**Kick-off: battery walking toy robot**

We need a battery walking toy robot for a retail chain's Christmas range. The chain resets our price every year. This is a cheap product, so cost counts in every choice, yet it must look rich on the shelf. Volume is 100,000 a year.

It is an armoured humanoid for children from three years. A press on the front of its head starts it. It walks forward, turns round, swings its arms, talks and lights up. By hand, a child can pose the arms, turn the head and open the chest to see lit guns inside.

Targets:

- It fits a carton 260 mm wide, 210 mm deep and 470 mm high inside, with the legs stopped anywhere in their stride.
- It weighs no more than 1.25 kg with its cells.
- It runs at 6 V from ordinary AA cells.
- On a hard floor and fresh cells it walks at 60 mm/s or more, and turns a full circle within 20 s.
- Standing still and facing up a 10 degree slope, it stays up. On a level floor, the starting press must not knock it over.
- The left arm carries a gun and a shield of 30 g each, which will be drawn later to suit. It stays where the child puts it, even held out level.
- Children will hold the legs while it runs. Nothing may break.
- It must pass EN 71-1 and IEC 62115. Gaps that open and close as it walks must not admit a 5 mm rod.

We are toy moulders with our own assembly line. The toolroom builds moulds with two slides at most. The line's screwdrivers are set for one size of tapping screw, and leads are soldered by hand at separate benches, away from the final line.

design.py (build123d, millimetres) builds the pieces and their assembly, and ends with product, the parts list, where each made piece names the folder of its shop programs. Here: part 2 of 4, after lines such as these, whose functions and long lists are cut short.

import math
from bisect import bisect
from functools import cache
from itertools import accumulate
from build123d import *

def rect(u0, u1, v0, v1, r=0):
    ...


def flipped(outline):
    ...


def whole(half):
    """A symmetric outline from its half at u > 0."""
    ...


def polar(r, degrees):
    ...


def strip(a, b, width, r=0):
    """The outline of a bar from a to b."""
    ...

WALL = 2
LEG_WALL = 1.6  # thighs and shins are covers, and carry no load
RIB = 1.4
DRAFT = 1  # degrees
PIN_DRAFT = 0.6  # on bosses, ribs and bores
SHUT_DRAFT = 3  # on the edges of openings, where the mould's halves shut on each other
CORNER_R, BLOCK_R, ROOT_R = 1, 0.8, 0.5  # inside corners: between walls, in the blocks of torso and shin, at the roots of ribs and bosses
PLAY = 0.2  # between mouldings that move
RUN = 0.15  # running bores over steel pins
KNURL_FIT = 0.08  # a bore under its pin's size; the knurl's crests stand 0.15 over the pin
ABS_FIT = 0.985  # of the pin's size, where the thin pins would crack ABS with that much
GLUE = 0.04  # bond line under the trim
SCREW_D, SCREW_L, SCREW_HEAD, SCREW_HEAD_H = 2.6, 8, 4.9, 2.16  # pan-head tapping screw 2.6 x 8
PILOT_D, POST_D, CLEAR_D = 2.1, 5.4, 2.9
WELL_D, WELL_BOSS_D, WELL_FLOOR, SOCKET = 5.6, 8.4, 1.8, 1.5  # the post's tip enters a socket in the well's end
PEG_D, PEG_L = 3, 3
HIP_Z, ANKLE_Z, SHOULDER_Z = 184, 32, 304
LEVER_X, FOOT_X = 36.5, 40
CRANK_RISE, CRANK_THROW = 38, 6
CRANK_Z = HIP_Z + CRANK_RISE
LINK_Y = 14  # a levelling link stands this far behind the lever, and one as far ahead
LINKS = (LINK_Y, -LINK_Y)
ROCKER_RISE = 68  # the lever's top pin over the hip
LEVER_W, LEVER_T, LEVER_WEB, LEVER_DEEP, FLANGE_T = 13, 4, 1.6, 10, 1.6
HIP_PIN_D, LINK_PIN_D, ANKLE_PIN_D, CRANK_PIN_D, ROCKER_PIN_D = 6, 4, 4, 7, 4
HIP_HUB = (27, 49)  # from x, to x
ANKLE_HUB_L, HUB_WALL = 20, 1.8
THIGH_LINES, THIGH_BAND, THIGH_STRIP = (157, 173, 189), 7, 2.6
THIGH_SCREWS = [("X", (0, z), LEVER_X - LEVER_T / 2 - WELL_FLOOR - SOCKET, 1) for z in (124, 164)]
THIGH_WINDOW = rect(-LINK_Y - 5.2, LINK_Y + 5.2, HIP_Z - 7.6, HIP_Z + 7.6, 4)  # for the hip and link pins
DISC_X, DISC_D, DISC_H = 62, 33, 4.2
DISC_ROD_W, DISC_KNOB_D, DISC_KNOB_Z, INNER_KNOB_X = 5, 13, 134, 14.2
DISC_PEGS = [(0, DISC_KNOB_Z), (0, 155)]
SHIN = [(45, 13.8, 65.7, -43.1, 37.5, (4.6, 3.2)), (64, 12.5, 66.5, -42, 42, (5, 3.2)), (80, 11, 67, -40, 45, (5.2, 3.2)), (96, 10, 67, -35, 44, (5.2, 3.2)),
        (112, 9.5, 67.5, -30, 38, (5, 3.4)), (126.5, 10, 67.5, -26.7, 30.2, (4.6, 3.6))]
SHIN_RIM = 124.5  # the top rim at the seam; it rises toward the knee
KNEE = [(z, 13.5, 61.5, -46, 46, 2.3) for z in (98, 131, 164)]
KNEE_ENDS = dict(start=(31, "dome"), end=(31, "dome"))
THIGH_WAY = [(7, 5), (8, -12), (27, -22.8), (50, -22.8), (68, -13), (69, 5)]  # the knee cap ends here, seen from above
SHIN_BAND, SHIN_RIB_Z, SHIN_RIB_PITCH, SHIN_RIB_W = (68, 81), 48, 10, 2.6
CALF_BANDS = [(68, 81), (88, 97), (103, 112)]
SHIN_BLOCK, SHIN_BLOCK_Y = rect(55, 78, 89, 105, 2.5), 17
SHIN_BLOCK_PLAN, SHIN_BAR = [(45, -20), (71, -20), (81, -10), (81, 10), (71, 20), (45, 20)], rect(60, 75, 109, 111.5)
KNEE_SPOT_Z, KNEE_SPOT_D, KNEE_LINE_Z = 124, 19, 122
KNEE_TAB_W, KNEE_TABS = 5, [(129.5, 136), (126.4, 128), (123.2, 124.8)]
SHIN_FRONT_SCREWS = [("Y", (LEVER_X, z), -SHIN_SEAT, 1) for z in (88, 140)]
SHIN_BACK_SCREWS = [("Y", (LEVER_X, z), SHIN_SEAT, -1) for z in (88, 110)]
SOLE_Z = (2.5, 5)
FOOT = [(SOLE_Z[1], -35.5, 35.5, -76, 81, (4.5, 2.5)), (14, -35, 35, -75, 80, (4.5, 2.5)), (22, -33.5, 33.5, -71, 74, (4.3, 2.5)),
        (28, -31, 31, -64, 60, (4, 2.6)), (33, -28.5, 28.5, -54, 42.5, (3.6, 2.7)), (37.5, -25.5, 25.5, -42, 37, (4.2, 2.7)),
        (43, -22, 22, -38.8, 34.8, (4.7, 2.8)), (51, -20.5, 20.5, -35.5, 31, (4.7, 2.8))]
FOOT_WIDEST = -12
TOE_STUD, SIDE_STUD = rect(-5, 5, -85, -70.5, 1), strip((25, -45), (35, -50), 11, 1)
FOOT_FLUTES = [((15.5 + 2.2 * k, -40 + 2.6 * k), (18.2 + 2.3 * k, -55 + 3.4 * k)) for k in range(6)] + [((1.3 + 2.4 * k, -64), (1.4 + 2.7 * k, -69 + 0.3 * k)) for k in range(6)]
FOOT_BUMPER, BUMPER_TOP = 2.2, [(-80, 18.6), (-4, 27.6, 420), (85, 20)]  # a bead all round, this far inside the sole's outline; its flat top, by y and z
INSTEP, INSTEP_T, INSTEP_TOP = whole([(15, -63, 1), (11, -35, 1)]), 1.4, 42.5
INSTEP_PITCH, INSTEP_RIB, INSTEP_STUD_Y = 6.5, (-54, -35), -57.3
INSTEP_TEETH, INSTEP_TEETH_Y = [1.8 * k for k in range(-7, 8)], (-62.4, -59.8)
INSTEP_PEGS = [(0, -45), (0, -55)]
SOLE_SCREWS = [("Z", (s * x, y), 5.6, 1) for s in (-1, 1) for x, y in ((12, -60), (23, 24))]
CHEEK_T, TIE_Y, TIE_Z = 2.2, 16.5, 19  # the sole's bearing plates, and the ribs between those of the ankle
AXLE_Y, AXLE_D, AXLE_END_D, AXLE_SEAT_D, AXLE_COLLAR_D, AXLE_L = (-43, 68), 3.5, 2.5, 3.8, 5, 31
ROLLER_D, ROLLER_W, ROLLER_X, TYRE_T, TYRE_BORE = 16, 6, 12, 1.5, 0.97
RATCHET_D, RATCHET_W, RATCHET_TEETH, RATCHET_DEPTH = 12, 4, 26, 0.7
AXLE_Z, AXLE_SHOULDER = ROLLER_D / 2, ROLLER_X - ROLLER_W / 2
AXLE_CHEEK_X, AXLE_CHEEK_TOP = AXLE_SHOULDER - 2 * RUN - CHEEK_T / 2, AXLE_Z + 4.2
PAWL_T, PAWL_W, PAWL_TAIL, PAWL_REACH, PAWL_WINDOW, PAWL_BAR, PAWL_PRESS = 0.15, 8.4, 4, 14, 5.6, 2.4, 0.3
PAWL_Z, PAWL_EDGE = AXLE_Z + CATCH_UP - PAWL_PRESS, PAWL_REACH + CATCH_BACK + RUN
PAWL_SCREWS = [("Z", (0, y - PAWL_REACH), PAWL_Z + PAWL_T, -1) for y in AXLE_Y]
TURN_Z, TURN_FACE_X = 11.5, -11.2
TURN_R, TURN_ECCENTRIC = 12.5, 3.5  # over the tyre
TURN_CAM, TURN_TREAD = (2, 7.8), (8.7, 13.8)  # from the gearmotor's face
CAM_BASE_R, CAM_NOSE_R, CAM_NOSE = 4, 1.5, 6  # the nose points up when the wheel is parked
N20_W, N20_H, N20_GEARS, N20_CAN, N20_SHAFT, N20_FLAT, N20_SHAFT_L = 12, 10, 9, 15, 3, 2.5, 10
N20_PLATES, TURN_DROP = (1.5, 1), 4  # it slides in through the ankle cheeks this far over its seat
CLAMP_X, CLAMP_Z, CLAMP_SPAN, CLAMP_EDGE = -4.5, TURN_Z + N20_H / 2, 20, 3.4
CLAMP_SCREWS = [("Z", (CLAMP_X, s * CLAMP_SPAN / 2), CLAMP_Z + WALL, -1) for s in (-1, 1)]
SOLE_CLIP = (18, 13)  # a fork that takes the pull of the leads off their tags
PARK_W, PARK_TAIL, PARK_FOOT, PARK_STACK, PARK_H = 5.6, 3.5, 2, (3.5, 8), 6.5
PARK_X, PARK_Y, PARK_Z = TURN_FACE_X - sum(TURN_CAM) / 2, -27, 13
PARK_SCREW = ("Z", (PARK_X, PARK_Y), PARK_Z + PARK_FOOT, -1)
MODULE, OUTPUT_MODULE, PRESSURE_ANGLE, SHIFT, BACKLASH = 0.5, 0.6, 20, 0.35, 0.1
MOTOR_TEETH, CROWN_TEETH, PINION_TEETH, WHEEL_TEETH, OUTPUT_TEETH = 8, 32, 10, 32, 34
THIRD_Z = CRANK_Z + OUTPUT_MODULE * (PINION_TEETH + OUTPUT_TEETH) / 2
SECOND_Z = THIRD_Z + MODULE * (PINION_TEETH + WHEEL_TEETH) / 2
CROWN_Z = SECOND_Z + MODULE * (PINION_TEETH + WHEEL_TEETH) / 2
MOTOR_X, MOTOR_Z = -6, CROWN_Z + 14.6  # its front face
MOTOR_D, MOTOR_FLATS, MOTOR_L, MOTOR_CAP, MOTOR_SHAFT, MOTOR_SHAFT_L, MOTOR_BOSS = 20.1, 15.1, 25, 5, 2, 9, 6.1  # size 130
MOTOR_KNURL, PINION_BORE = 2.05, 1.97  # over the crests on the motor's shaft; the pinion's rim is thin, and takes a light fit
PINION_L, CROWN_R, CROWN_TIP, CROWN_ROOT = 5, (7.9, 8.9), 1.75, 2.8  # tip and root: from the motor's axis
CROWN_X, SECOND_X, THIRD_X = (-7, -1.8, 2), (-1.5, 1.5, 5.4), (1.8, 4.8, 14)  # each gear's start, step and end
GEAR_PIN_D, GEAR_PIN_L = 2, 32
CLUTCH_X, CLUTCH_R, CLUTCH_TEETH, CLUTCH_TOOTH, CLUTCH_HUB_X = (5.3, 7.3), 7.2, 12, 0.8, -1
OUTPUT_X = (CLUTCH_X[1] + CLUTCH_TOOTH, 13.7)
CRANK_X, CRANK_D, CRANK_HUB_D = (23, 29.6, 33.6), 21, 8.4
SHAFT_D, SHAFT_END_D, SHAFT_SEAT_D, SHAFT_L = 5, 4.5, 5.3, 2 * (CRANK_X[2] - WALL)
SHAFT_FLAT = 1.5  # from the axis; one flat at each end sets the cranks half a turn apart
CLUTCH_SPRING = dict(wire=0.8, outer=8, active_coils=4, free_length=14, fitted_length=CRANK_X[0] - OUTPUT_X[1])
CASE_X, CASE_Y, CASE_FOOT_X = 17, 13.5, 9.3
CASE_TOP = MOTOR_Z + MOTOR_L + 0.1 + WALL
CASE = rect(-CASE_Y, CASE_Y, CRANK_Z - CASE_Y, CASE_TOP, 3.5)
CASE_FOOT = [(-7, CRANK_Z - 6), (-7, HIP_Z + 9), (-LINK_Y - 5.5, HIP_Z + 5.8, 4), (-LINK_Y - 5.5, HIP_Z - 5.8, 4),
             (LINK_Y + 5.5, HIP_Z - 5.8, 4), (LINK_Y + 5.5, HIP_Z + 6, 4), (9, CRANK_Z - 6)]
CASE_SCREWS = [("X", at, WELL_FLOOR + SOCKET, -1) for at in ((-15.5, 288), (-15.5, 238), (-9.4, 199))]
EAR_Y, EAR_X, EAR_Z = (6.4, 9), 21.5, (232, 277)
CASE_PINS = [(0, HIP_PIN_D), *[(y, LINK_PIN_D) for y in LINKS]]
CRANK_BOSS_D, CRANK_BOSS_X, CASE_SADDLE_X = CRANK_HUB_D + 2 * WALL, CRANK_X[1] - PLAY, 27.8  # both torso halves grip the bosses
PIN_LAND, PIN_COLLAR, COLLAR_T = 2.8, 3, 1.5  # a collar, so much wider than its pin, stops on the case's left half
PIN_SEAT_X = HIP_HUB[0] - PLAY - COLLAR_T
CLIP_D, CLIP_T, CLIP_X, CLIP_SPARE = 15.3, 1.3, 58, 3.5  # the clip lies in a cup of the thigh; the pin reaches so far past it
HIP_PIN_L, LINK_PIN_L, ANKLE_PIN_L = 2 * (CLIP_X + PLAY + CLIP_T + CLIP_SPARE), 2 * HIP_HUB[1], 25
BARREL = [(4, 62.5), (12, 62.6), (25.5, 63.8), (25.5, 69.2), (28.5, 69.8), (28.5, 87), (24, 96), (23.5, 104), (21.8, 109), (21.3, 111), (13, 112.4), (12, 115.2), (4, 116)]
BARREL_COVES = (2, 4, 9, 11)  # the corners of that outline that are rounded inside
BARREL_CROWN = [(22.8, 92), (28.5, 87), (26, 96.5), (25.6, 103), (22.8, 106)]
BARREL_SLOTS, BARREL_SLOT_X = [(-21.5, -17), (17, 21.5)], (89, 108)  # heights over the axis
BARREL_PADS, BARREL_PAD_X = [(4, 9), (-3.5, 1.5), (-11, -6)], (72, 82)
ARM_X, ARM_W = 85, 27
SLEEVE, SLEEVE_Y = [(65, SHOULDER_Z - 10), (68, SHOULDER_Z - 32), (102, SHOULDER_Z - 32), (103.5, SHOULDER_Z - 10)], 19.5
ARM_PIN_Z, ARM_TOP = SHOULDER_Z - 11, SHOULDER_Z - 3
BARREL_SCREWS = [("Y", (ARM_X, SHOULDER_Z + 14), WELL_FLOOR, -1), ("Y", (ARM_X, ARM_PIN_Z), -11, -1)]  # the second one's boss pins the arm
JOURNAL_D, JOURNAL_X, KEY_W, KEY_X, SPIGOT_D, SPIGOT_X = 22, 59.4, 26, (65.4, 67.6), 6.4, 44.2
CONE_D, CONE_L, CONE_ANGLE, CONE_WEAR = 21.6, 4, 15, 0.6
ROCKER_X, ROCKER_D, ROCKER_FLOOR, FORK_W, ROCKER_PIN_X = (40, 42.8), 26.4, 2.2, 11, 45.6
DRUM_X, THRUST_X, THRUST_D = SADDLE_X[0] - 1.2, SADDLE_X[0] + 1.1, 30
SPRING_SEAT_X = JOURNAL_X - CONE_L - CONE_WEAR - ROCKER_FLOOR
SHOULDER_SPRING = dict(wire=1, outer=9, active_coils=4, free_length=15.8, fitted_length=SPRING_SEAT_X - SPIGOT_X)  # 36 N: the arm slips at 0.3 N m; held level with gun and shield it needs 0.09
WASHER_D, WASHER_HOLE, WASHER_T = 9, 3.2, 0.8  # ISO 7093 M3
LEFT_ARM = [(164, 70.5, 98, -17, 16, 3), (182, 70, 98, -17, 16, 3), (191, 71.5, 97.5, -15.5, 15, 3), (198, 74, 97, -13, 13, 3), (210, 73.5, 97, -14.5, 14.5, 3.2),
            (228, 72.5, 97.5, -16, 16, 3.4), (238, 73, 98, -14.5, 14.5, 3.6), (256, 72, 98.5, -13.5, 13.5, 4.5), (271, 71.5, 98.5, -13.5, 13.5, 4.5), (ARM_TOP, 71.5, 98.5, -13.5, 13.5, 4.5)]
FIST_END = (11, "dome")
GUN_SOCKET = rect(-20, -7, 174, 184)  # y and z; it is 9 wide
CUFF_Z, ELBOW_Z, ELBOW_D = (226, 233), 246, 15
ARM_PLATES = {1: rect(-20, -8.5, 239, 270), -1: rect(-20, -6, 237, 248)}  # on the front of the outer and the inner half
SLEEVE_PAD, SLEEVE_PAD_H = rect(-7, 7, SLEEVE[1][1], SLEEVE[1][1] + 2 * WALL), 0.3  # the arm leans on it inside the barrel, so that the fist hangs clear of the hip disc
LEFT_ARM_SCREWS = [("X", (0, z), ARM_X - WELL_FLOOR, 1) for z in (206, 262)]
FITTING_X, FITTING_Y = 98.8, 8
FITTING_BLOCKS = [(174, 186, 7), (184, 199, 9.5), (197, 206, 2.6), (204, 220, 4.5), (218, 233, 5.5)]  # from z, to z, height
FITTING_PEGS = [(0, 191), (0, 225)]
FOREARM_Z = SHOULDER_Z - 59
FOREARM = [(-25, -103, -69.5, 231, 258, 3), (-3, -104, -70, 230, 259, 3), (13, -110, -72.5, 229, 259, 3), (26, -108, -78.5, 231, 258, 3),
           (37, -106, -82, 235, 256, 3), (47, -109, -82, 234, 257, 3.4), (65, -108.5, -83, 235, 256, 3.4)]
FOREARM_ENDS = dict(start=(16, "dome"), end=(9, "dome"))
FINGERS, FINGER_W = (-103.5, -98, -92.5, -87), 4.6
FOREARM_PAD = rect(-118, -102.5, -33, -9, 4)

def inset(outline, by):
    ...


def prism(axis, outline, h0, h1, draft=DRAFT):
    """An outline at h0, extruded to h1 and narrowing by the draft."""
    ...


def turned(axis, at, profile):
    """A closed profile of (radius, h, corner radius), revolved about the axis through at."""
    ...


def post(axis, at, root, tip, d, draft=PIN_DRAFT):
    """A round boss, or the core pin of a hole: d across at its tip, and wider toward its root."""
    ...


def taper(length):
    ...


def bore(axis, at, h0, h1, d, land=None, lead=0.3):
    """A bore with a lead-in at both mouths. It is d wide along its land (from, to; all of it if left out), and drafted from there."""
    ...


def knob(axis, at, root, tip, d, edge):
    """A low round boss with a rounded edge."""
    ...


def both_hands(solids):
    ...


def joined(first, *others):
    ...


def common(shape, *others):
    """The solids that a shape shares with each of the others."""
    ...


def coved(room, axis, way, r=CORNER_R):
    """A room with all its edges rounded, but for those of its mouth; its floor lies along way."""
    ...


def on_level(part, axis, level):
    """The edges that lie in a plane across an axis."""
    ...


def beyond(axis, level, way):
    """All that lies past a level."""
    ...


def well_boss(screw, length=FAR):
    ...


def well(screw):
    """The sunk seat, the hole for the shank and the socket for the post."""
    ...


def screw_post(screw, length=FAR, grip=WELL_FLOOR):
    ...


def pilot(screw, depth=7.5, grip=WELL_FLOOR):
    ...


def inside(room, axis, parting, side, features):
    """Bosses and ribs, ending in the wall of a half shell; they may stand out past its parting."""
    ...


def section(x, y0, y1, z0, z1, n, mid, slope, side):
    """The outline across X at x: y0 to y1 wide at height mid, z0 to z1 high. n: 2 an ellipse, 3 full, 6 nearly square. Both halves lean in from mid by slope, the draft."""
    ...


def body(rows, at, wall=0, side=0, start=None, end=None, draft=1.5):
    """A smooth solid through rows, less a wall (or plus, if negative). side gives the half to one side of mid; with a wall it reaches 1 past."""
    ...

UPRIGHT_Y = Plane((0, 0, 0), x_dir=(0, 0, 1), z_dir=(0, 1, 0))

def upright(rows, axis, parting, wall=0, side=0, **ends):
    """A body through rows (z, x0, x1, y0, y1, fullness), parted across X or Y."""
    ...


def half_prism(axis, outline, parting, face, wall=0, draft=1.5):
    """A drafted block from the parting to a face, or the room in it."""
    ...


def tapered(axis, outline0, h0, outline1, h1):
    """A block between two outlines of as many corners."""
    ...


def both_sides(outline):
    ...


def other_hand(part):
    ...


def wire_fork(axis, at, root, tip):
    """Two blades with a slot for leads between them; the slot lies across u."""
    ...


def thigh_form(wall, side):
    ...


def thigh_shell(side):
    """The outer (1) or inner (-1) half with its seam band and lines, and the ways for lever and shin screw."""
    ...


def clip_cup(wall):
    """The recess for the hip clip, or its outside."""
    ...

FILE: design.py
def make_thigh_outer():
    face = LEVER_X + LEVER_T / 2
    with BuildPart() as thigh:
        add(thigh_shell(1))
        add(post("X", (0, HIP_Z), DISC_X - 9, DISC_X, DISC_D - 1, DRAFT).cut(thigh_form(WALL / 2, 1)))
        add(prism("X", rect(-DISC_ROD_W / 2 + 0.3, DISC_ROD_W / 2 - 0.3, DISC_KNOB_Z - 4, HIP_Z), DISC_X - 1.6, DISC_X))
        posts = [screw_post(s) for s in THIGH_SCREWS]
        fins = [prism("X", rect(-RIB / 2, RIB / 2, z - 5, z + 5), face, DISC_X, -PIN_DRAFT) for _, (_, z), _, _ in THIGH_SCREWS]
        add(inside(thigh_form(WALL / 2, 1), "X", LEVER_X, 1, posts + fins))
        add([pilot(s, 24) for s in THIGH_SCREWS], mode=Mode.SUBTRACT)
        add([post("X", at, DISC_X + 1, DISC_X - 5, PEG_D + 0.1, 0) for at in DISC_PEGS], mode=Mode.SUBTRACT)
        add(clip_cup(WALL))
        add([clip_cup(0), bore("X", (0, HIP_Z), CLIP_X - WALL, CLIP_X, HIP_PIN_D + 2 * PLAY, lead=0.2)], mode=Mode.SUBTRACT)
    return thigh.part


def make_thigh_inner():
    with BuildPart() as thigh:
        add(thigh_shell(-1))
        strut = [knob("X", (0, DISC_KNOB_Z + 2), LEVER_X - 16, INNER_KNOB_X, DISC_KNOB_D - 1, 1.5),
                 prism("X", rect(-DISC_ROD_W / 2, DISC_ROD_W / 2, DISC_KNOB_Z + 2, THIGH_LINES[0] - 2), LEVER_X - 16, INNER_KNOB_X + 0.6, 8)]
        add(joined(*strut).cut(thigh_form(WALL / 2, -1)))
        add(inside(thigh_form(WALL / 2, -1), "X", LEVER_X, -1, [well_boss(s) for s in THIGH_SCREWS]))
        add([well(s) for s in THIGH_SCREWS], mode=Mode.SUBTRACT)
        add(prism("X", THIGH_WINDOW, LEVER_X - 10, LEVER_X - 30), mode=Mode.SUBTRACT)
    return thigh.part


def disc_hollow():
    r, floor = DISC_D / 2, DISC_X + DISC_H - 1.6
    return turned("X", (0, HIP_Z), [(0, DISC_X), (r - 3, DISC_X), (r - 6, floor), (0, floor)])


def make_hip_disc():
    r, top = DISC_D / 2, DISC_X + DISC_H
    with BuildPart() as disc:
        add(turned("X", (0, HIP_Z), [(0, DISC_X), (r, DISC_X), (r - 0.3, DISC_X + 2, 1), (r - 5, top, 3), (0, top)]))
        add(prism("X", rect(-DISC_ROD_W / 2, DISC_ROD_W / 2, DISC_KNOB_Z, HIP_Z - r + 2), DISC_X, DISC_X + 2.2, 15))
        add(knob("X", (0, DISC_KNOB_Z), DISC_X, DISC_X + 3, DISC_KNOB_D, 2))
        add([knob("X", (u, HIP_Z + v), top - 1, top + 0.5, 2.4, 0.4) for u, v in (polar(r - 8, 45 * k) for k in range(8))])
        add(disc_hollow(), mode=Mode.SUBTRACT)
        add([post("X", at, DISC_X + 1, DISC_X - PEG_L, PEG_D - 0.1) for at in DISC_PEGS])
    return disc.part


@cache
def shin_form(wall, side):
    ends = prism("Y", rect(0, 80, SHIN[0][0], SHIN_RIM if side > 0 else SHIN[-1][0]), -side * 2, side * 50, SHUT_DRAFT)  # drafts both rims
    return common(upright(SHIN, "Y", 0, wall, side), ends)[0]


@cache
def knee_form(wall):
    return upright(KNEE, "Y", 0, wall, -1, **KNEE_ENDS)


def thigh_way():
    floor = prism("Y", rect(0, 80, SHIN_RIM - 0.4, HIP_Z + 5), 6, -30, SHUT_DRAFT)
    return common(prism("Z", THIGH_WAY, SHIN[-2][0], HIP_Z, 0), floor)[0]


def shin_block(wall, side):
    return common(half_prism("Y", SHIN_BLOCK, 0, side * SHIN_BLOCK_Y, wall), prism("Z", inset(SHIN_BLOCK_PLAN, wall), 80, 115, 0))[0]


def shin_bands(side, spans):
    return common(shin_form(-1.4, side), *[prism("Y", rect(0, 80, *span), 0, side * 50) for span in spans])


@cache
def make_shin_front_left():
    knee_x = SHIN_FRONT_SCREWS[1][1][0]
    ribs = [prism("Y", rect(x - SHIN_RIB_W / 2, x + SHIN_RIB_W / 2, SHIN_RIB_Z, SHIN_BAND[0] - 1, 1), -35, -50) for x in (FOOT_X + k * SHIN_RIB_PITCH for k in (-1, 0, 1))]
    with BuildPart() as shin:
        add(shin_form(0, -1))
        add(shin_bands(-1, [SHIN_BAND]) + common(shin_form(-1.4, -1), *ribs, prism("Y", SHIN_BAR, 0, 1 - SHIN_BLOCK_Y)))
        add(shin_block(0, -1))
        add(knee_form(0))
        line = prism("Y", rect(knee_x - 18, knee_x + 20, KNEE_LINE_Z - 0.6, KNEE_LINE_Z + 0.6), -25, -50, 0)
        add(common(knee_form(-0.6), joined(post("Y", (knee_x, KNEE_SPOT_Z), -30, -50, KNEE_SPOT_D), line)))
        add(common(knee_form(-1.5), *[prism("Y", rect(knee_x - KNEE_TAB_W / 2, knee_x + KNEE_TAB_W / 2, *span, 0.5), -42, -49) for span in KNEE_TABS]))
        for room in (thigh_way(), shin_form(LEG_WALL, -1), knee_form(LEG_WALL), coved(shin_block(LEG_WALL, -1), "Y", -1, BLOCK_R)):
            add(room, mode=Mode.SUBTRACT)
        add(common(shin_form(WALL / 2, -1), well_boss(SHIN_FRONT_SCREWS[0])) + common(knee_form(WALL / 2), well_boss(SHIN_FRONT_SCREWS[1])))
        fillet(shin.edges(Select.NEW), ROOT_R)
        add([well(s) for s in SHIN_FRONT_SCREWS], mode=Mode.SUBTRACT)
    return shin.part


@cache
def make_shin_back_left():
    with BuildPart() as shin:
        add(shin_form(0, 1))
        add(shin_bands(1, CALF_BANDS))
        add(shin_block(0, 1))
        for room in (shin_form(LEG_WALL, 1), coved(shin_block(LEG_WALL, 1), "Y", 1, BLOCK_R)):
            add(room, mode=Mode.SUBTRACT)
        add(common(shin_form(WALL / 2, 1), *[well_boss(s) for s in SHIN_BACK_SCREWS]))
        fillet(shin.edges(Select.NEW), ROOT_R)
        add([well(s) for s in SHIN_BACK_SCREWS], mode=Mode.SUBTRACT)
    return shin.part


def make_shin_front_right():
    return other_hand(make_shin_front_left())


def make_shin_back_right():
    return other_hand(make_shin_back_left())


@cache
def foot_form(wall):
    return upright(FOOT, "Y", FOOT_WIDEST, wall, draft=0)


def axle_tongues(x):
    """Ribs of the foot that close the sole's slots over the axles, and stand on these."""
    half, tip = AXLE_D / 2 - 0.05, AXLE_Z + (AXLE_D + PLAY) / 2
    side = [(half, tip), (half + 0.05, AXLE_CHEEK_TOP + 0.4), (5, AXLE_CHEEK_TOP + 6), (5.5, 45)]
    return [common(prism("X", [(y + u, z) for u, z in whole(side)], x - 5, x + 5, 0), prism("Z", rect(x - 0.8, x + 0.8, -80, 90), tip - 1, 46, -PIN_DRAFT))[0]
            for y in AXLE_Y]


def make_foot():
    low, top = SOLE_Z[1], FOOT[-1][0] - 1
    flutes = [strip(*ends, 1.2) for ends in FOOT_FLUTES]
    with BuildPart() as foot:
        add(foot_form(0))
        add(common(foot_form(-1.6), *[prism("Z", o, low, 35) for o in (TOE_STUD, SIDE_STUD, flipped(SIDE_STUD))]))
        add(both_hands(common(foot_form(-0.5), *[prism("Z", o, 20, top, 0) for o in flutes])))
        add(common(foot_form(-0.6), *common(sole_plate(FOOT_BUMPER, 10, top), prism("X", [*BUMPER_TOP, (85, low), (-80, low)], -40, 40, 0))))
        add(foot_form(WALL), mode=Mode.SUBTRACT)
        add(both_hands(common(foot_form(WALL / 2), *[screw_post(s) for s in SOLE_SCREWS[2:]], *axle_tongues(AXLE_CHEEK_X))))
        add([pilot(s, 15 if s[1][1] < 0 else 20) for s in SOLE_SCREWS], mode=Mode.SUBTRACT)
        add([post("Z", at, 20, top, PEG_D + 0.1, 0) for at in INSTEP_PEGS], mode=Mode.SUBTRACT)
    return foot.part


def make_instep():
    places = [k * INSTEP_PITCH for k in (-1, 0, 1)]
    ribs = [prism("Z", rect(x - 1.1, x + 1.1, *INSTEP_RIB, 1), 20, INSTEP_TOP, 0) for x in places]
    studs = [post("Z", (x, INSTEP_STUD_Y), 20, 50, 3, 0) for x in places]
    with BuildPart() as instep:
        add(common(foot_form(-INSTEP_T), prism("Z", INSTEP, 20, INSTEP_TOP, 0)))
        add(common(foot_form(-INSTEP_T - 0.7), *ribs, *studs))
        add(common(foot_form(-INSTEP_T - 0.4), *[prism("Z", rect(x - 0.45, x + 0.45, *INSTEP_TEETH_Y), 20, 50, 0) for x in INSTEP_TEETH]))
        add(foot_form(-GLUE), mode=Mode.SUBTRACT)
        pegs = common(foot_form(-INSTEP_T / 2), *[post("Z", at, 20, 50, PEG_D, 0) for at in INSTEP_PEGS])
        add([peg.cut(foot_form(WALL)) for peg in pegs])
    return instep.part


def sole_plate(by, z0, z1):
    _, x0, x1, y0, y1, n = FOOT[0]
    return Solid.extrude(Face(UPRIGHT_Y * section(z0, x0 + by, x1 - by, y0 + by, y1 - by, n, FOOT_WIDEST, 0, 0)), (0, 0, z1 - z0))


def sole_cores(x0, x1):
    """The tight holes for the knurled ankle pins, and the window under them."""
    half = N20_W / 2 + 0.1
    return [*[post("X", (y, ANKLE_Z), x0, x1, ANKLE_PIN_D * ABS_FIT, 0) for y in (0, *LINKS)], prism("X", rect(-half, half, CLAMP_Z - N20_H, CLAMP_Z + TURN_DROP + 0.3), x0, x1, 0)]


def axle_slot(y):
    """Open at the top, with a lead-in, so that a whole wheel set drops in."""
    r = (AXLE_D + PLAY) / 2
    side = [(r, AXLE_Z - r, r - 0.01), (r + 0.04, AXLE_CHEEK_TOP - 0.8), (r + 0.8, AXLE_CHEEK_TOP + 0.5)]
    return prism("X", [(y + u, *rest) for u, *rest in whole(side)], -ROLLER_X, ROLLER_X, 0)


def cheek(x, outline):
    """An upright plate of the sole: its outline seen along X, thinning upward."""
    top = max(p[1] for p in outline)
    return common(prism("X", outline, x - 5, x + 5, 0), prism("Z", rect(x - CHEEK_T / 2, x + CHEEK_T / 2, -80, 90), top + 1, SOLE_Z[0], -PIN_DRAFT))[0]


def seat_for(screw, grip, tail):
    """A post on the sole, with a rib behind the tail of what it carries, to keep that from turning."""
    _, (x, y), seat, _ = screw
    top, root, back = seat - grip, SOLE_Z[0] + 1, y - tail - PLAY / 2
    return [screw_post(screw, top - root, grip), prism("Z", rect(x - 1.5, x + 1.5, back - RIB, back), top + 1, root, -PIN_DRAFT),
            prism("Z", rect(x - RIB / 2, x + RIB / 2, back - 1, y), top - 0.5, root, -PIN_DRAFT)]


@cache
def make_sole():
    low, top = SOLE_Z
    ankle_x = ANKLE_HUB_L / 2 + PLAY + CHEEK_T / 2
    with BuildPart() as sole:
        add(sole_plate(0, low, top))
        add(sole_plate(WALL + PLAY, top, top + 1.1))
        add(sole_plate(WALL + PLAY + 1.2, top - 0.5, top + 2), mode=Mode.SUBTRACT)
        for s in (-1, 1):
            x = s * AXLE_CHEEK_X
            add([cheek(x, [(y - 7, low + 1), (y + 7, low + 1), (y + 4.5, AXLE_CHEEK_TOP, 1), (y - 4.5, AXLE_CHEEK_TOP, 1)]) for y in AXLE_Y])
            add(cheek(s * ankle_x, whole([(LINK_Y + 6, low + 1), (LINK_Y + 5, ANKLE_Z + 5, 4)])))
            add(prism("Z", rect(x - RIB / 2, x + RIB / 2, TIE_Y, AXLE_Y[1] - 4), AXLE_Z + 1, low + 1, -PIN_DRAFT))  # stiffens the heel
            add(prism("Z", rect(-ankle_x, ankle_x, s * TIE_Y - RIB / 2, s * TIE_Y + RIB / 2), TIE_Z, low + 1, -PIN_DRAFT))
        add([well_boss(s, s[2] - low - 1) for s in SOLE_SCREWS])
        fillet(on_level(sole.part, "Z", top - 0.5), ROOT_R)
        for screw in PAWL_SCREWS:
            add(seat_for(screw, PAWL_T, PAWL_TAIL))
        windows = [rect(AXLE_SHOULDER - 0.15, ROLLER_X + ROLLER_W / 2 + 0.8, y - AXLE_Z - 0.4, y + AXLE_Z + 0.4) for y in AXLE_Y]
        add([prism("Z", o, low - 1, top + 2, 0) for window in windows for o in both_sides(window)], mode=Mode.SUBTRACT)
        add([prism("Z", rect(-RATCHET_W / 2 - 1, RATCHET_W / 2 + 1, y - 6, y + 6, 1), low - 1, top + 2, 0) for y in AXLE_Y], mode=Mode.SUBTRACT)
        add([well(s) for s in SOLE_SCREWS] + [pilot(s, SCREW_L + 0.5, PAWL_T) for s in PAWL_SCREWS], mode=Mode.SUBTRACT)
        add([axle_slot(y) for y in AXLE_Y] + sole_cores(-ankle_x - 2, ankle_x + 2), mode=Mode.SUBTRACT)
    return sole.part


def make_drive_sole():
    """The gearmotor lies in the windows of both ankle cheeks; the wheel's own window keeps it on the shaft."""
    low, top = SOLE_Z
    outer, swept = TURN_FACE_X - TURN_TREAD[1] - 0.8, math.sqrt((TURN_R + TURN_ECCENTRIC) ** 2 - (TURN_Z - top) ** 2) + 0.8
    with BuildPart() as sole:
        add(make_sole())
        add([screw_post(s, CLAMP_Z - PLAY - low - 1, WALL + PLAY) for s in CLAMP_SCREWS])
        add(seat_for(PARK_SCREW, PARK_FOOT, PARK_TAIL) + wire_fork("Z", SOLE_CLIP, low + 1, top + 6))
        add([pilot(s, CLAMP_Z - top, WALL + PLAY) for s in CLAMP_SCREWS] + [pilot(PARK_SCREW, PARK_Z - top, PARK_FOOT)], mode=Mode.SUBTRACT)
        windows = rect(outer, TURN_FACE_X - TURN_CAM[1] + 0.5, -swept, swept, 0.5), rect(outer + 2, TURN_FACE_X - TURN_CAM[0] + 0.3, -4.5, 4.5, 0.5)
        add([prism("Z", o, low - 1, top + 2, 0) for o in windows], mode=Mode.SUBTRACT)
    return sole.part


def make_motor_clamp():
    """A bar over the gearmotor. Its tongue goes between the two gear plates, and holds the motor endwise."""
    front, back, half = TURN_FACE_X + N20_PLATES[0] + RUN, TURN_FACE_X + N20_GEARS - N20_PLATES[1] - RUN, CLAMP_SPAN / 2 + CLAMP_EDGE
    with BuildPart() as clamp:
        add(prism("Z", rect(front, CLAMP_X + CLAMP_EDGE, -half, half, 2), CLAMP_Z, CLAMP_Z + WALL))
        add(prism("Z", rect(front, back, -2.5, 2.5), CLAMP_Z, CLAMP_Z - 0.8, 10))
        add([post("Z", at, CLAMP_Z, CLAMP_Z + WALL, CLEAR_D, 0) for _, at, _, _ in CLAMP_SCREWS], mode=Mode.SUBTRACT)
    return clamp.part


def make_roller():
    r, half = ROLLER_D / 2 - TYRE_T, ROLLER_W / 2
    with BuildPart() as roller:
        add(turned("Z", (0, 0), [(0, -half), (r + 0.7, -half), (r + 0.7, 0.9 - half), (r, 0.9 - half), (r - 0.05, half), (0, half)]))
        add(turned("Z", (0, 0), [(AXLE_END_D / 2 + 1.8, 1.5 - half), (r - 1.4, 1.5 - half), (r - 1.3, half), (AXLE_END_D / 2 + 1.7, half)]), mode=Mode.SUBTRACT)
        add(bore("Z", (0, 0), -half, half, AXLE_END_D - KNURL_FIT, lead=0.2), mode=Mode.SUBTRACT)
    return roller.part


def make_roller_tyre():
    """A rubber band that its roller stretches by 3%."""
    r = ROLLER_D / 2
    bore_r = TYRE_BORE * (r - TYRE_T)
    with BuildPart() as band:
        with BuildSketch(Plane.XZ) as profile:
            with Locations((bore_r, 0.9 - ROLLER_W / 2)):
                Rectangle(r - bore_r, ROLLER_W - 0.9, align=Align.MIN)
            fillet(profile.vertices().group_by(Axis.X)[-1], 0.5)
        revolve(axis=Axis.Z)
    return band.part


def saw_teeth(root_r, tip_r, count, land=0.2):
    """A ratchet's outline: each tooth has a radial face, a land and a ramp."""
    pitch = 360 / count
    return [polar(r, pitch * (k + part)) for k in range(count) for r, part in ((root_r, -land), (root_r, 0), (tip_r, 0), (tip_r, land))]


@cache
def make_ratchet():
    with BuildPart() as ratchet:
        with BuildSketch():
            Polygon(*saw_teeth(RATCHET_D / 2 - RATCHET_DEPTH, RATCHET_D / 2, RATCHET_TEETH), align=None)
        extrude(amount=RATCHET_W / 2, both=True)
        add(bore("Z", (0, 0), -RATCHET_W / 2, RATCHET_W / 2, AXLE_SEAT_D - KNURL_FIT), mode=Mode.SUBTRACT)
    return ratchet.part


def pawl_outlines():
    """The leaf about its screw hole, and its window."""
    return rect(-PAWL_TAIL, PAWL_EDGE + PAWL_BAR, -PAWL_W / 2, PAWL_W / 2, 0.5), rect(PAWL_TAIL + 0.5, PAWL_EDGE, -PAWL_WINDOW / 2, PAWL_WINDOW / 2, 0.4)


def make_pawl():
    leaf, window = pawl_outlines()
    with BuildPart() as pawl:
        add(prism("Z", leaf, 0, PAWL_T, 0))
        add(prism("Z", window, 0, PAWL_T, 0), mode=Mode.SUBTRACT)
        Hole(CLEAR_D / 2)
    return pawl.part


def wire_pin(d, length):
    with BuildPart() as pin:
        Cylinder(d / 2, length)
        chamfer(pin.edges().filter_by(GeomType.CIRCLE), 0.3)
    return pin.part


def stepped(length, *steps):
    """The profile of a headed pin, about its middle. steps: a diameter and where it ends, and so on; the last diameter runs to the end."""
    ends, chamfer = [-length / 2, *steps[1::2], length / 2], 0.3
    (r0, z0), *side, (r1, z1) = [(d / 2, z) for d, span in zip(steps[::2], zip(ends, ends[1:])) for z in span]
    return [(0, z0), (r0 - chamfer, z0), (r0, z0 + chamfer), *side, (r1, z1 - chamfer), (r1 - chamfer, z1), (0, z1)]


def axle_profile():
    """The rollers stop on its shoulders, and the ratchet on its collar."""
    half = RATCHET_W / 2
    return stepped(AXLE_L, AXLE_END_D, -AXLE_SHOULDER, AXLE_D, -half - 1.2, AXLE_COLLAR_D, -half, AXLE_SEAT_D, half, AXLE_D, AXLE_SHOULDER, AXLE_END_D)


def make_axle():
    return revolved(axle_profile())


def make_ankle_pin():
    return wire_pin(ANKLE_PIN_D, ANKLE_PIN_L)


def turn_disc(less, z0, z1, draft=PIN_DRAFT):
    """The turning wheel's round, less a margin; parked, it is off centre toward +y."""
    return post("Z", (0, TURN_ECCENTRIC), z0, z1, 2 * (TURN_R - less), draft)


def cam_outline():
    flank = math.asin((CAM_BASE_R - CAM_NOSE_R) / CAM_NOSE)
    apex = CAM_BASE_R / math.sin(flank)
    half = (apex + CAM_BASE_R) * math.tan(flank)
    return [(-half, -CAM_BASE_R, CAM_BASE_R), (half, -CAM_BASE_R, CAM_BASE_R), (0, apex, CAM_NOSE_R)]


def make_turn_wheel():
    """Cam, flange and tyre seat in one, about the gearmotor's face; the D bore ends on the shaft's tip."""
    with BuildPart() as wheel:
        add([prism("Z", cam_outline(), TURN_CAM[1], TURN_CAM[0], PIN_DRAFT), turn_disc(TYRE_T - 0.7, TURN_CAM[1], TURN_TREAD[0], 0), turn_disc(TYRE_T, *TURN_TREAD)])
        add(turn_disc(TYRE_T + 1.6, TURN_TREAD[1], TURN_TREAD[0] + 0.8).cut(post("Z", (0, 0), TURN_TREAD[0], N20_SHAFT_L + 1.5, N20_SHAFT + 3.8, DRAFT)), mode=Mode.SUBTRACT)
        add(post("Z", (0, CAM_NOSE - CAM_NOSE_R), *TURN_CAM, CAM_NOSE_R), mode=Mode.SUBTRACT)  # cores the nose
        with BuildSketch(Plane.XY.offset(N20_SHAFT_L)):
            Circle(N20_SHAFT / 2 - 0.02)
            with Locations((0, N20_FLAT - N20_SHAFT / 2 - 0.02)):
                Rectangle(N20_SHAFT, N20_SHAFT, align=(Align.CENTER, Align.MIN), mode=Mode.SUBTRACT)
        extrude(amount=-N20_SHAFT_L, mode=Mode.SUBTRACT)
    return wheel.part


def make_turn_tyre():
    """It is glued on, so that it cannot creep round its seat."""
    with BuildPart() as band:
        add(turn_disc(0, *TURN_TREAD, 0))
        add(turn_disc(TYRE_T - GLUE, *TURN_TREAD), mode=Mode.SUBTRACT)
    return band.part


def half_tooth(teeth, shift, r, module=MODULE):
    """Half of the angle that an involute tooth spans at radius r, in degrees."""
    pitch_r, angle = module * teeth / 2, math.radians(PRESSURE_ANGLE)
    there = math.acos(min(pitch_r * math.cos(angle) / r, 1))
    thick = module * (math.pi / 2 + 2 * shift * math.tan(angle)) - BACKLASH / 2
    return math.degrees(thick / (2 * pitch_r) + math.tan(angle) - angle - math.tan(there) + there)


def toothed(teeth, z0, z1, module=MODULE):
    """Spur teeth. A pinion is shifted out and has a tooth on +x; a wheel is shifted in and has a gap there."""
    shift, start = (SHIFT, 0) if teeth < 17 else (-SHIFT, 0.5)
    pitch_r = module * teeth / 2
    root, tip = pitch_r + module * (shift - 1.25), pitch_r + module * (shift + 0.95)
    base = max(pitch_r * math.cos(math.radians(PRESSURE_ANGLE)), root + 0.05)
    edges = []
    for k in range(teeth):
        def on(r, side, tooth=k + start):
            return Vector(*polar(r, 360 * tooth / teeth + side * half_tooth(teeth, shift, max(r, base), module)), z0)

        flank = base, (base + tip) / 2, tip
        edges += [Edge.make_line(on(root, -1), on(base, -1)), Edge.make_three_point_arc(*[on(r, -1) for r in flank]), Edge.make_line(on(tip, -1), on(tip, 1)),
                  Edge.make_three_point_arc(*[on(r, 1) for r in flank[::-1]]), Edge.make_line(on(base, 1), on(root, 1)), Edge.make_line(on(root, 1), on(root, -1, k + start + 1))]
    return Solid.extrude(Face(Wire(edges)), (0, 0, z1 - z0))


def make_motor_pinion():
    with BuildPart() as pinion:
        add(toothed(MOTOR_TEETH, 0, PINION_L))
        add(bore("Z", (0, 0), 0, PINION_L, PINION_BORE, lead=0.1), mode=Mode.SUBTRACT)
    return pinion.part


def gear_bore(span):
    start, step, end = span
    return bore("Z", (0, 0), start, end, GEAR_PIN_D + RUN, (step - 1.5, step + 1.5), 0.15)

def crown_section(r):
    """The rack tooth that suits the motor's pinion at this radius of the crown."""
    rolling = r * MOTOR_TEETH / CROWN_TEETH
    slope = math.tan(math.acos(MODULE * MOTOR_TEETH / 2 * math.cos(math.radians(PRESSURE_ANGLE)) / rolling))
    half = math.pi * r / CROWN_TEETH - rolling * math.radians(half_tooth(MOTOR_TEETH, SHIFT, rolling)) - BACKLASH / 2
    return whole([(min(half + (away - rolling) * slope, 0.75), MOTOR_X + away) for away in (CROWN_TIP, CROWN_ROOT + 0.05)])


def make_crown_gear():
    start, step, end = CROWN_X
    with BuildPart() as gear:
        add(post("Z", (0, 0), MOTOR_X + CROWN_ROOT, step, 2 * CROWN_R[1] + 0.2, 0))
        with PolarLocations(0, CROWN_TEETH, 180 / CROWN_TEETH):
            add(tapered("X", crown_section(CROWN_R[0]), CROWN_R[0], crown_section(CROWN_R[1]), CROWN_R[1]))
        add([post("Z", (0, 0), step, start, GEAR_PIN_D + 2.4), toothed(PINION_TEETH, step, end)])
        add(gear_bore(CROWN_X), mode=Mode.SUBTRACT)
    return gear.part


def compound_gear(span, *pinion):
    start, step, _ = span
    with BuildPart() as gear:
        add([toothed(WHEEL_TEETH, start, step), *pinion])
        add(turned("Z", (0, 0), [(2.6, start), (6, start), (5.8, start + 1.4), (2.8, start + 1.4)]), mode=Mode.SUBTRACT)
        add(gear_bore(span), mode=Mode.SUBTRACT)
    return gear.part


def make_second_gear():
    return compound_gear(SECOND_X, toothed(PINION_TEETH, *SECOND_X[1:]))


def make_third_gear():
    _, step, end = THIRD_X
    return compound_gear(THIRD_X, post("Z", (0, 0), step, CLUTCH_X[1], OUTPUT_MODULE * (PINION_TEETH + 3)), toothed(PINION_TEETH, CLUTCH_X[1], end, OUTPUT_MODULE))


def clutch_tooth(root, way):
    """One face tooth with flanks of 45 degrees."""
    def profile(r):
        tip = math.pi * r / CLUTCH_TEETH / 2 - CLUTCH_TOOTH / 2 - 0.03
        return whole([(tip + CLUTCH_TOOTH + 0.1, root - way * 0.1), (tip, root + way * CLUTCH_TOOTH)])

    return tapered("X", profile(CLUTCH_R - 2.2), CLUTCH_R - 2.2, profile(CLUTCH_R - 0.3), CLUTCH_R - 0.3)


def output_hollow():
    start, end = OUTPUT_X
    return turned("Z", (0, 0), [(4.4, end), (7.6, end), (7.5, start + WALL), (4.5, start + WALL)])


def make_output_gear():
    with BuildPart() as gear:
        add(toothed(OUTPUT_TEETH, *OUTPUT_X, OUTPUT_MODULE))
        with PolarLocations(0, CLUTCH_TEETH, 180 / CLUTCH_TEETH):
            add(clutch_tooth(OUTPUT_X[0], -1))
        add([output_hollow(), bore("Z", (0, 0), *OUTPUT_X, SHAFT_D + RUN, lead=0.15)], mode=Mode.SUBTRACT)
    return gear.part


def make_clutch_plate():
    with BuildPart() as plate:
        add([post("Z", (0, 0), *CLUTCH_X, 2 * CLUTCH_R, 0), post("Z", (0, 0), CLUTCH_X[0], CLUTCH_HUB_X, SHAFT_SEAT_D + 3.2)])
        with PolarLocations(0, CLUTCH_TEETH):
            add(clutch_tooth(CLUTCH_X[1], 1))
        add(bore("Z", (0, 0), CLUTCH_HUB_X, CLUTCH_X[1], SHAFT_SEAT_D - KNURL_FIT), mode=Mode.SUBTRACT)
    return plate.part


def shaft_profile():
    """The clutch plate stops on its collar. Each step passes freely through the bores that sit further in."""
    return stepped(SHAFT_L, SHAFT_END_D, -CRANK_X[0], SHAFT_D, CLUTCH_HUB_X - COLLAR_T, SHAFT_D + PIN_COLLAR, CLUTCH_HUB_X, SHAFT_SEAT_D, CLUTCH_X[1], SHAFT_D, CRANK_X[0], SHAFT_END_D)


def past_flat(z0, z1, less=0):
    return prism("Z", rect(-SHAFT_D, SHAFT_D, SHAFT_FLAT - less, SHAFT_D), z0, z1, 0)


def make_crank_shaft():
    with BuildPart() as shaft:
        add(turned("Z", (0, 0), shaft_profile()))
        add([past_flat(s * CRANK_X[0], s * SHAFT_L / 2) for s in (-1, 1)], mode=Mode.SUBTRACT)
    return shaft.part


def crank_pin_hollow():
    return post("Z", (CRANK_THROW, 0), LEVER_X + LEVER_T, CRANK_X[2] - 1, CRANK_PIN_D - 2 * WALL)


def make_crank():
    start, step, end = CRANK_X
    r, pin = (SHAFT_END_D - KNURL_FIT) / 2, CRANK_PIN_D / 2
    with BuildPart() as crank:
        add([post("Z", (0, 0), step, start, CRANK_HUB_D - 0.15), post("Z", (0, 0), step, end, CRANK_D)])
        add(turned("Z", (0, 0), [(CRANK_HUB_D / 2 + 0.8, step), (CRANK_D / 2 - 1.5, step), (CRANK_D / 2 - 1.7, step + 1), (CRANK_HUB_D / 2 + 1, step + 1)]), mode=Mode.SUBTRACT)
        add(knob("Z", (CRANK_THROW, 0), end, LEVER_X + LEVER_T / 2 + 0.2, CRANK_PIN_D + 0.1, 0.5))
        add(turned("Z", (CRANK_THROW, 0), [(0, end), (pin + 0.7, end), (pin - 0.1, end + 0.7), (0, end + 0.7)]))  # blends the pin's root
        socket = turned("Z", (0, 0), [(0, start), (r, start), (r, SHAFT_L / 2), (0, SHAFT_L / 2)]).cut(past_flat(start, end, KNURL_FIT / 2))
        add([socket, turned("Z", (0, 0), [(0, start), (r + 0.4, start), (r, start + 0.8), (0, start + 0.8)]), crank_pin_hollow()], mode=Mode.SUBTRACT)
    return crank.part


def coil(spring):
    with BuildPart() as tube:
        with BuildSketch():
            Circle(spring["outer"] / 2)
            Circle(spring["outer"] / 2 - spring["wire"], mode=Mode.SUBTRACT)
        extrude(amount=spring["fitted_length"])
    return tube.part


def make_clutch_spring():
    return coil(CLUTCH_SPRING)


def case_rooms(wall, side):
    return [half_prism("X", CASE, 0, side * CASE_X, wall, PIN_DRAFT), half_prism("X", CASE_FOOT, 0, side * CASE_FOOT_X, wall, PIN_DRAFT)]


def pin_boss_end(side):
    return PIN_SEAT_X if side > 0 else PLAY - HIP_HUB[0]


def case_bores(side):
    """For the crank's hub, the hip pin and the link pins; the pins are tight at the ends of their bosses."""
    boss = pin_boss_end(side)
    land, pins = boss - side * PIN_LAND, []
    for y, d in CASE_PINS:
        free, tight = d / 2 + 0.1, max(d - KNURL_FIT, d * ABS_FIT) / 2
        pins.append(turned("X", (y, HIP_Z), [(0, 0), (free + taper(land), 0), (free, land - side * 0.4), (tight, land), (tight, boss), (0, boss)]))
    return [post("X", (0, CRANK_Z), 0, side * CRANK_BOSS_X, CRANK_HUB_D + PLAY), *pins]


def terminal_notch():
    return prism("X", rect(-8.7, 8.7, CASE_TOP - 4.4, CASE_TOP + 3), 1, MOTOR_X - MOTOR_BOSS / 2 - PLAY, SHUT_DRAFT)


def gear_pin_holes(side):
    return [post("X", (0, z), 0, side * (GEAR_PIN_L / 2 + PLAY), GEAR_PIN_D + 0.02) for z in (CROWN_Z, SECOND_Z, THIRD_Z)]


def gear_case(side, thrusts):
    """One half. thrusts: where the bosses of the three gear pins end."""
    pins = [(0, z) for z in (CROWN_Z, SECOND_Z, THIRD_Z)]
    floor, can = side * (CASE_X - 1), MOTOR_X + side * (MOTOR_FLATS / 2 + 0.05)
    with BuildPart() as case:
        add(case_rooms(0, side))
        fillet(case.faces().sort_by(Axis.X)[::side][-1].edges(), WALL)
        add(post("X", (0, CRANK_Z), floor, side * CRANK_BOSS_X, CRANK_BOSS_D))
        fillet(case.edges(Select.NEW), CORNER_R)
        add([post("X", (y, HIP_Z), side * (CASE_FOOT_X - 1), pin_boss_end(side), d + 2 * WALL + 0.4) for y, d in CASE_PINS])
        fillet(case.edges(Select.NEW), ROOT_R)
        add([post("X", at, floor, side * (CASE_X + 1), 5) for at in pins])
        add([post("X", at, 0, seat if side > 0 else -7, WELL_BOSS_D - 0.4) for _, at, seat, _ in CASE_SCREWS])
        add([coved(room, "X", side) for room in case_rooms(WALL, side)], mode=Mode.SUBTRACT)
        add([post("X", at, floor, x, 5) for at, x in zip(pins, thrusts)])
        fillet(case.edges(Select.NEW), ROOT_R)
        cradle = [rect(1 - CASE_Y, CASE_Y - 1, z - RIB / 2, z + RIB / 2) for z in (MOTOR_Z + 3, MOTOR_Z + MOTOR_L - MOTOR_CAP - 3)]
        add([prism("X", o, min(can, 0) if side < 0 else can, floor, -PIN_DRAFT) for o in cradle])
        fillet(case.edges(Select.NEW), ROOT_R)
        if side < 0:
            add(prism("X", rect(1 - CASE_Y, CASE_Y - 1, MOTOR_Z - RIB - 0.15, MOTOR_Z - 0.15), 0, floor, -PIN_DRAFT))
            fillet(case.edges(Select.NEW).filter_by(lambda edge: edge.center().X < -0.1), ROOT_R)
            add(prism("X", rect(-MOTOR_BOSS / 2 - 0.15, MOTOR_BOSS / 2 + 0.15, MOTOR_Z - 3, MOTOR_Z + 1), 0, MOTOR_X - MOTOR_BOSS / 2 - 0.1, PIN_DRAFT), mode=Mode.SUBTRACT)
            add(terminal_notch(), mode=Mode.SUBTRACT)
            for z, span in ((SECOND_Z, SECOND_X), (THIRD_Z, THIRD_X)):  # thrust fingers that reach past the gear above
                add(prism("X", rect(-1.5, 1.5, z - 2.7, z - 1.4), span[0] - PLAY, floor, -PIN_DRAFT))
            add([screw_post(s, SOCKET) for s in CASE_SCREWS])
        add([well(s) if side > 0 else pilot(s, 7) for s in CASE_SCREWS], mode=Mode.SUBTRACT)
        add([prism("X", inset(rect(*EAR_Y, z - 4.5, z + 4.5, 0.6), -taper(EAR_X - CASE_X - 0.5)), floor, side * (EAR_X + 3.5), PIN_DRAFT) for z in EAR_Z])  # forked ears for the screws into the torso
        fillet(case.edges(Select.NEW), ROOT_R)
        forks = [prism("Y", rect(*sorted((side * (EAR_X - CLEAR_D / 2), side * (EAR_X + 6))), z - CLEAR_D / 2, z + CLEAR_D / 2, CLEAR_D / 2), 0, CASE_Y, 0) for z in EAR_Z]
        add(forks + gear_pin_holes(side) + case_bores(side), mode=Mode.SUBTRACT)
    return case.part


def make_gear_case_right():
    return gear_case(-1, (CROWN_X[0] - 1.5 * PLAY, -11, -11))


def make_gear_case_left():
    return gear_case(1, (CROWN_X[2] + PLAY / 2, SECOND_X[2] + PLAY, THIRD_X[2] + PLAY))


def collared(d, length):
    return stepped(length, d, PIN_SEAT_X, d + PIN_COLLAR, PIN_SEAT_X + COLLAR_T, d)


def make_hip_pin():
    return revolved(collared(HIP_PIN_D, HIP_PIN_L))


def make_link_pin():
    return revolved(collared(LINK_PIN_D, LINK_PIN_L))


@cache
def barrel_form(wall, side):
    """The barrel's front (-1) or back (1) half."""
    profile = [(r, x, CORNER_R if wall and k in BARREL_COVES else 0) for k, (r, x, _) in enumerate(inset(whole(BARREL), wall)[:len(BARREL)])]
    drum = turned("X", (0, SHOULDER_Z), [(0, profile[0][1]), *profile, (0, profile[-1][1])])
    sleeve = half_prism("Y", SLEEVE, 0, side * SLEEVE_Y, wall)
    return common(drum, beyond("Y", -side * bool(wall), side))[0].fuse(coved(sleeve, "Y", side, BLOCK_R) if wall else sleeve)


def barrel_openings(side):
    return [post("X", (0, SHOULDER_Z), JOURNAL_X, KEY_X[0], JOURNAL_D + PLAY, 0),
            prism("Y", rect(ARM_X - ARM_W / 2 - 0.6, ARM_X + ARM_W / 2 + 0.6, SLEEVE[1][1] - 3, SLEEVE[1][1] + 4), -side, side * (ARM_W / 2 + 0.2), SHUT_DRAFT)]


def crown_notch(side):
    """The slot in the crown that lies on the seam."""
    return prism("Y", rect(*BARREL_SLOT_X, SHOULDER_Z + 22.6, SHOULDER_Z + 30), -side, side * 2.5)


def barrel_half(side):
    z, key = SHOULDER_Z, KEY_W / 2 + 0.1
    slots = [prism("Y", rect(*BARREL_SLOT_X, z + low, z + high), side * 30, 0) for low, high in BARREL_SLOTS] + [crown_notch(side)]
    pads = [prism("Y", rect(*BARREL_PAD_X, z + low, z + high), side * 20, side * 32) for low, high in BARREL_PADS if side < 0]
    with BuildPart() as barrel:
        add(barrel_form(0, side))
        add(common(turned("X", (0, z), BARREL_CROWN), beyond("Y", 0, side))[0].cut(*slots))
        if pads:
            add(common(post("X", (0, z), 70, 86, 2 * BARREL[4][0] + 1.6, 0), *pads))
        add([prism("Y", rect(110, 114.6, z + v - 2, z + v + 2), 0, side * 17, 6) for v in (-6, 6)])  # lugs on the end cap
        add(barrel_form(WALL, side), mode=Mode.SUBTRACT)
        ribs = [prism("Y", rect(63, KEY_X[1] + 1, *sorted((z + s * key, z + s * (key + RIB)))), 0, side * 30, -PIN_DRAFT) for s in (-1, 1)]
        ribs.append(prism("Y", rect(KEY_X[1] + 0.15, KEY_X[1] + 0.15 + RIB, z - key - RIB, z + key + RIB), side * 7, side * 30, -PIN_DRAFT))
        add(common(barrel_form(WALL / 2, side), *ribs))
        add(inside(barrel_form(WALL / 2, side), "Y", 0, side, [well_boss(s) if side > 0 else screw_post(s) for s in BARREL_SCREWS]))
        fillet(barrel.edges(Select.NEW), ROOT_R)
        add([well(s) if side > 0 else pilot(s, depth) for s, depth in zip(BARREL_SCREWS, (19, 9))], mode=Mode.SUBTRACT)
        add(barrel_openings(side), mode=Mode.SUBTRACT)
    return barrel.part


@cache
def make_barrel_front_left():
    return barrel_half(-1)


@cache
def make_barrel_back_left():
    return barrel_half(1)


def make_barrel_front_right():
    return other_hand(make_barrel_front_left())


def make_barrel_back_right():
    return other_hand(make_barrel_back_left())


def hub_hollows():
    at, floor = (0, SHOULDER_Z), JOURNAL_X - CONE_L + WALL
    return [post("X", at, KEY_X[1], floor, JOURNAL_D - 2 * WALL - 1.2, 3), post("X", at, floor, SPIGOT_X + 9.5, 3.2)]


def friction_cone(length):
    r = CONE_D / 2
    return turned("X", (0, SHOULDER_Z), [(0, JOURNAL_X), (r, JOURNAL_X), (r - length * math.tan(math.radians(CONE_ANGLE)), JOURNAL_X - length, CORNER_R), (0, JOURNAL_X - length)])


def make_shoulder_hub():
    at, half = (0, SHOULDER_Z), KEY_W / 2
    with BuildPart() as hub:
        add(prism("X", rect(-half, half, SHOULDER_Z - half, SHOULDER_Z + half, 2), *KEY_X, 0))
        add([post("X", at, KEY_X[0], JOURNAL_X + CONE_WEAR, JOURNAL_D - 0.12), post("X", at, JOURNAL_X + CONE_WEAR, JOURNAL_X, CONE_D, 0), friction_cone(CONE_L)])
        add(post("X", at, JOURNAL_X - CONE_L, SPIGOT_X, SPIGOT_D))
        add([*hub_hollows(), pilot(("X", at, SPIGOT_X - WASHER_T, 1), 8, WASHER_T)], mode=Mode.SUBTRACT)
    return hub.part


def rocker_hollow(wall=WALL):
    return post("X", (0, SHOULDER_Z), DRUM_X, SPRING_SEAT_X + ROCKER_FLOOR * (1 - wall / WALL), ROCKER_D - 2 * wall)


def make_arm_rocker():
    at, pin_z, slot = (0, SHOULDER_Z), HIP_Z + ROCKER_RISE, (ROCKER_PIN_D + PLAY) / 2
    with BuildPart() as rocker:
        add(prism("X", whole([(FORK_W / 2, pin_z - 7, 1.5), (FORK_W / 2, pin_z + 8), (9, SHOULDER_Z - 5)]), *ROCKER_X, 0))
        add([post("X", at, ROCKER_X[0], x, d) for x, d in ((JOURNAL_X, ROCKER_D), (DRUM_X, ROCKER_D), (THRUST_X, THRUST_D))])
        fillet(rocker.edges(Select.NEW).group_by(Axis.X)[-1], ROOT_R)  # the fork's root
        add([coved(rocker_hollow(), "X", 1), friction_cone(CONE_L + CONE_WEAR), bore("X", at, SPRING_SEAT_X, SPRING_SEAT_X + ROCKER_FLOOR, SPIGOT_D + 0.45, lead=0.1)], mode=Mode.SUBTRACT)
        add(prism("X", whole([(slot + 1, pin_z - 7.5), (slot, pin_z - 5.5), (slot, pin_z + 3, slot)]), *ROCKER_X, 0), mode=Mode.SUBTRACT)
    return rocker.part


def make_shoulder_spring():
    return coil(SHOULDER_SPRING)


def arm_pin_hole(x):
    return post("Y", (x, ARM_PIN_Z), 20, -20, WELL_BOSS_D + 0.1)


@cache
def left_arm_form(wall, side):
    return upright(LEFT_ARM, "X", ARM_X, wall, side, start=FIST_END)


def gun_notch(side):
    return prism("X", GUN_SOCKET, ARM_X, ARM_X + side * 4.5, SHUT_DRAFT)


def arm_top_lean(side):
    """What is taken off the open top, inside the barrel, so that its rim leans."""
    return prism("X", rect(-ARM_W, ARM_W, ARM_TOP, ARM_TOP + 10), ARM_X, ARM_X + side * ARM_W, -SHUT_DRAFT)


def left_arm_half(side):
    with BuildPart() as arm:
        add(left_arm_form(0, side))
        add(common(left_arm_form(-0.8, side), *[prism("X", o, ARM_X, ARM_X + side * 20) for o in (rect(-25, 25, *CUFF_Z), ARM_PLATES[side])]))
        if side > 0:
            add(knob("X", (0, ELBOW_Z), ARM_X + 9, ARM_X + 16, ELBOW_D, 1.5))
            add(prism("X", rect(1 - FITTING_Y, FITTING_Y - 1, FITTING_BLOCKS[0][0] + 1, FITTING_BLOCKS[-1][1] - 1, 2), ARM_X + 6, FITTING_X))
        else:
            add(common(left_arm_form(-1.2, side), *[prism("X", rect(y - 2.8, y + 2.8, 168, 186, 2), ARM_X - 8, ARM_X - 20) for y in (-10.5, -3.5, 3.5, 10.5)]))  # fingers
            add(common(left_arm_form(-SLEEVE_PAD_H, side), prism("X", SLEEVE_PAD, ARM_X - 8, ARM_X - 20)))
        add(left_arm_form(WALL, side), mode=Mode.SUBTRACT)
        bosses = [screw_post(s) if side > 0 else well_boss(s) for s in LEFT_ARM_SCREWS]
        add(inside(left_arm_form(WALL / 2, side), "X", ARM_X, side, bosses))
        add(common(left_arm_form(WALL / 2, side), prism("X", inset(GUN_SOCKET, -RIB), ARM_X, ARM_X + side * 20, -PIN_DRAFT)))
        add(prism("X", GUN_SOCKET, ARM_X, ARM_X + side * 20, SHUT_DRAFT).cut(beyond("X", ARM_X + side * 4.5, side).cut(left_arm_form(WALL, side))), mode=Mode.SUBTRACT)
        add([pilot(s, 9) if side > 0 else well(s) for s in LEFT_ARM_SCREWS] + [arm_pin_hole(ARM_X), arm_top_lean(side)], mode=Mode.SUBTRACT)
        if side > 0:
            add([post("X", at, FITTING_X + 1, FITTING_X - 5, PEG_D + 0.1, 0) for at in FITTING_PEGS], mode=Mode.SUBTRACT)
    return arm.part


def make_left_arm_outer():
    return left_arm_half(1)


def make_left_arm_inner():
    return left_arm_half(-1)


def fitting_outline(low, high, height):
    half = FITTING_Y - 3 + height / 3
    return rect(-half, half, low, high)


def fitting_hollows():
    return [prism("X", inset(fitting_outline(*block), WALL), FITTING_X, FITTING_X + block[2] - WALL, 8) for block in FITTING_BLOCKS if block[2] > 5]


def make_forearm_fitting():
    with BuildPart() as fitting:
        for block in FITTING_BLOCKS:
            add(prism("X", fitting_outline(*block), FITTING_X, FITTING_X + block[2], 8))
        add([coved(hollow, "X", 1) for hollow in fitting_hollows()], mode=Mode.SUBTRACT)
        add([post("X", at, FITTING_X + height - 1, FITTING_X - PEG_L, PEG_D - 0.1) for at in FITTING_PEGS for low, high, height in FITTING_BLOCKS if low < at[1] < high])
        fillet(fitting.edges(Select.NEW), ROOT_R)
    return fitting.part


@cache
def forearm_form(wall, side):
    return body([(*row, FOREARM_Z) for row in FOREARM], Plane((0, 0, 0), x_dir=(0, -1, 0), z_dir=(0, 0, 1)), wall, side, **FOREARM_ENDS)


def upper_arm(wall):
    half = ARM_W / 2 + taper(SLEEVE[1][1] - FOREARM_Z)
    return prism("Z", inset(rect(-ARM_X - half, half - ARM_X, -half, half, 7), wall), FOREARM_Z + 1, ARM_TOP, PIN_DRAFT)


def fingers(side):
    """With the pad on the forearm's outer side."""
    tips = [prism("Z", rect(x - FINGER_W / 2, x + FINGER_W / 2, -72, -55, 2), FOREARM_Z, FOREARM_Z + side * 18) for x in FINGERS]
    return common(forearm_form(-1.3, side), *tips, prism("Z", FOREARM_PAD, FOREARM_Z, FOREARM_Z + side * 18))
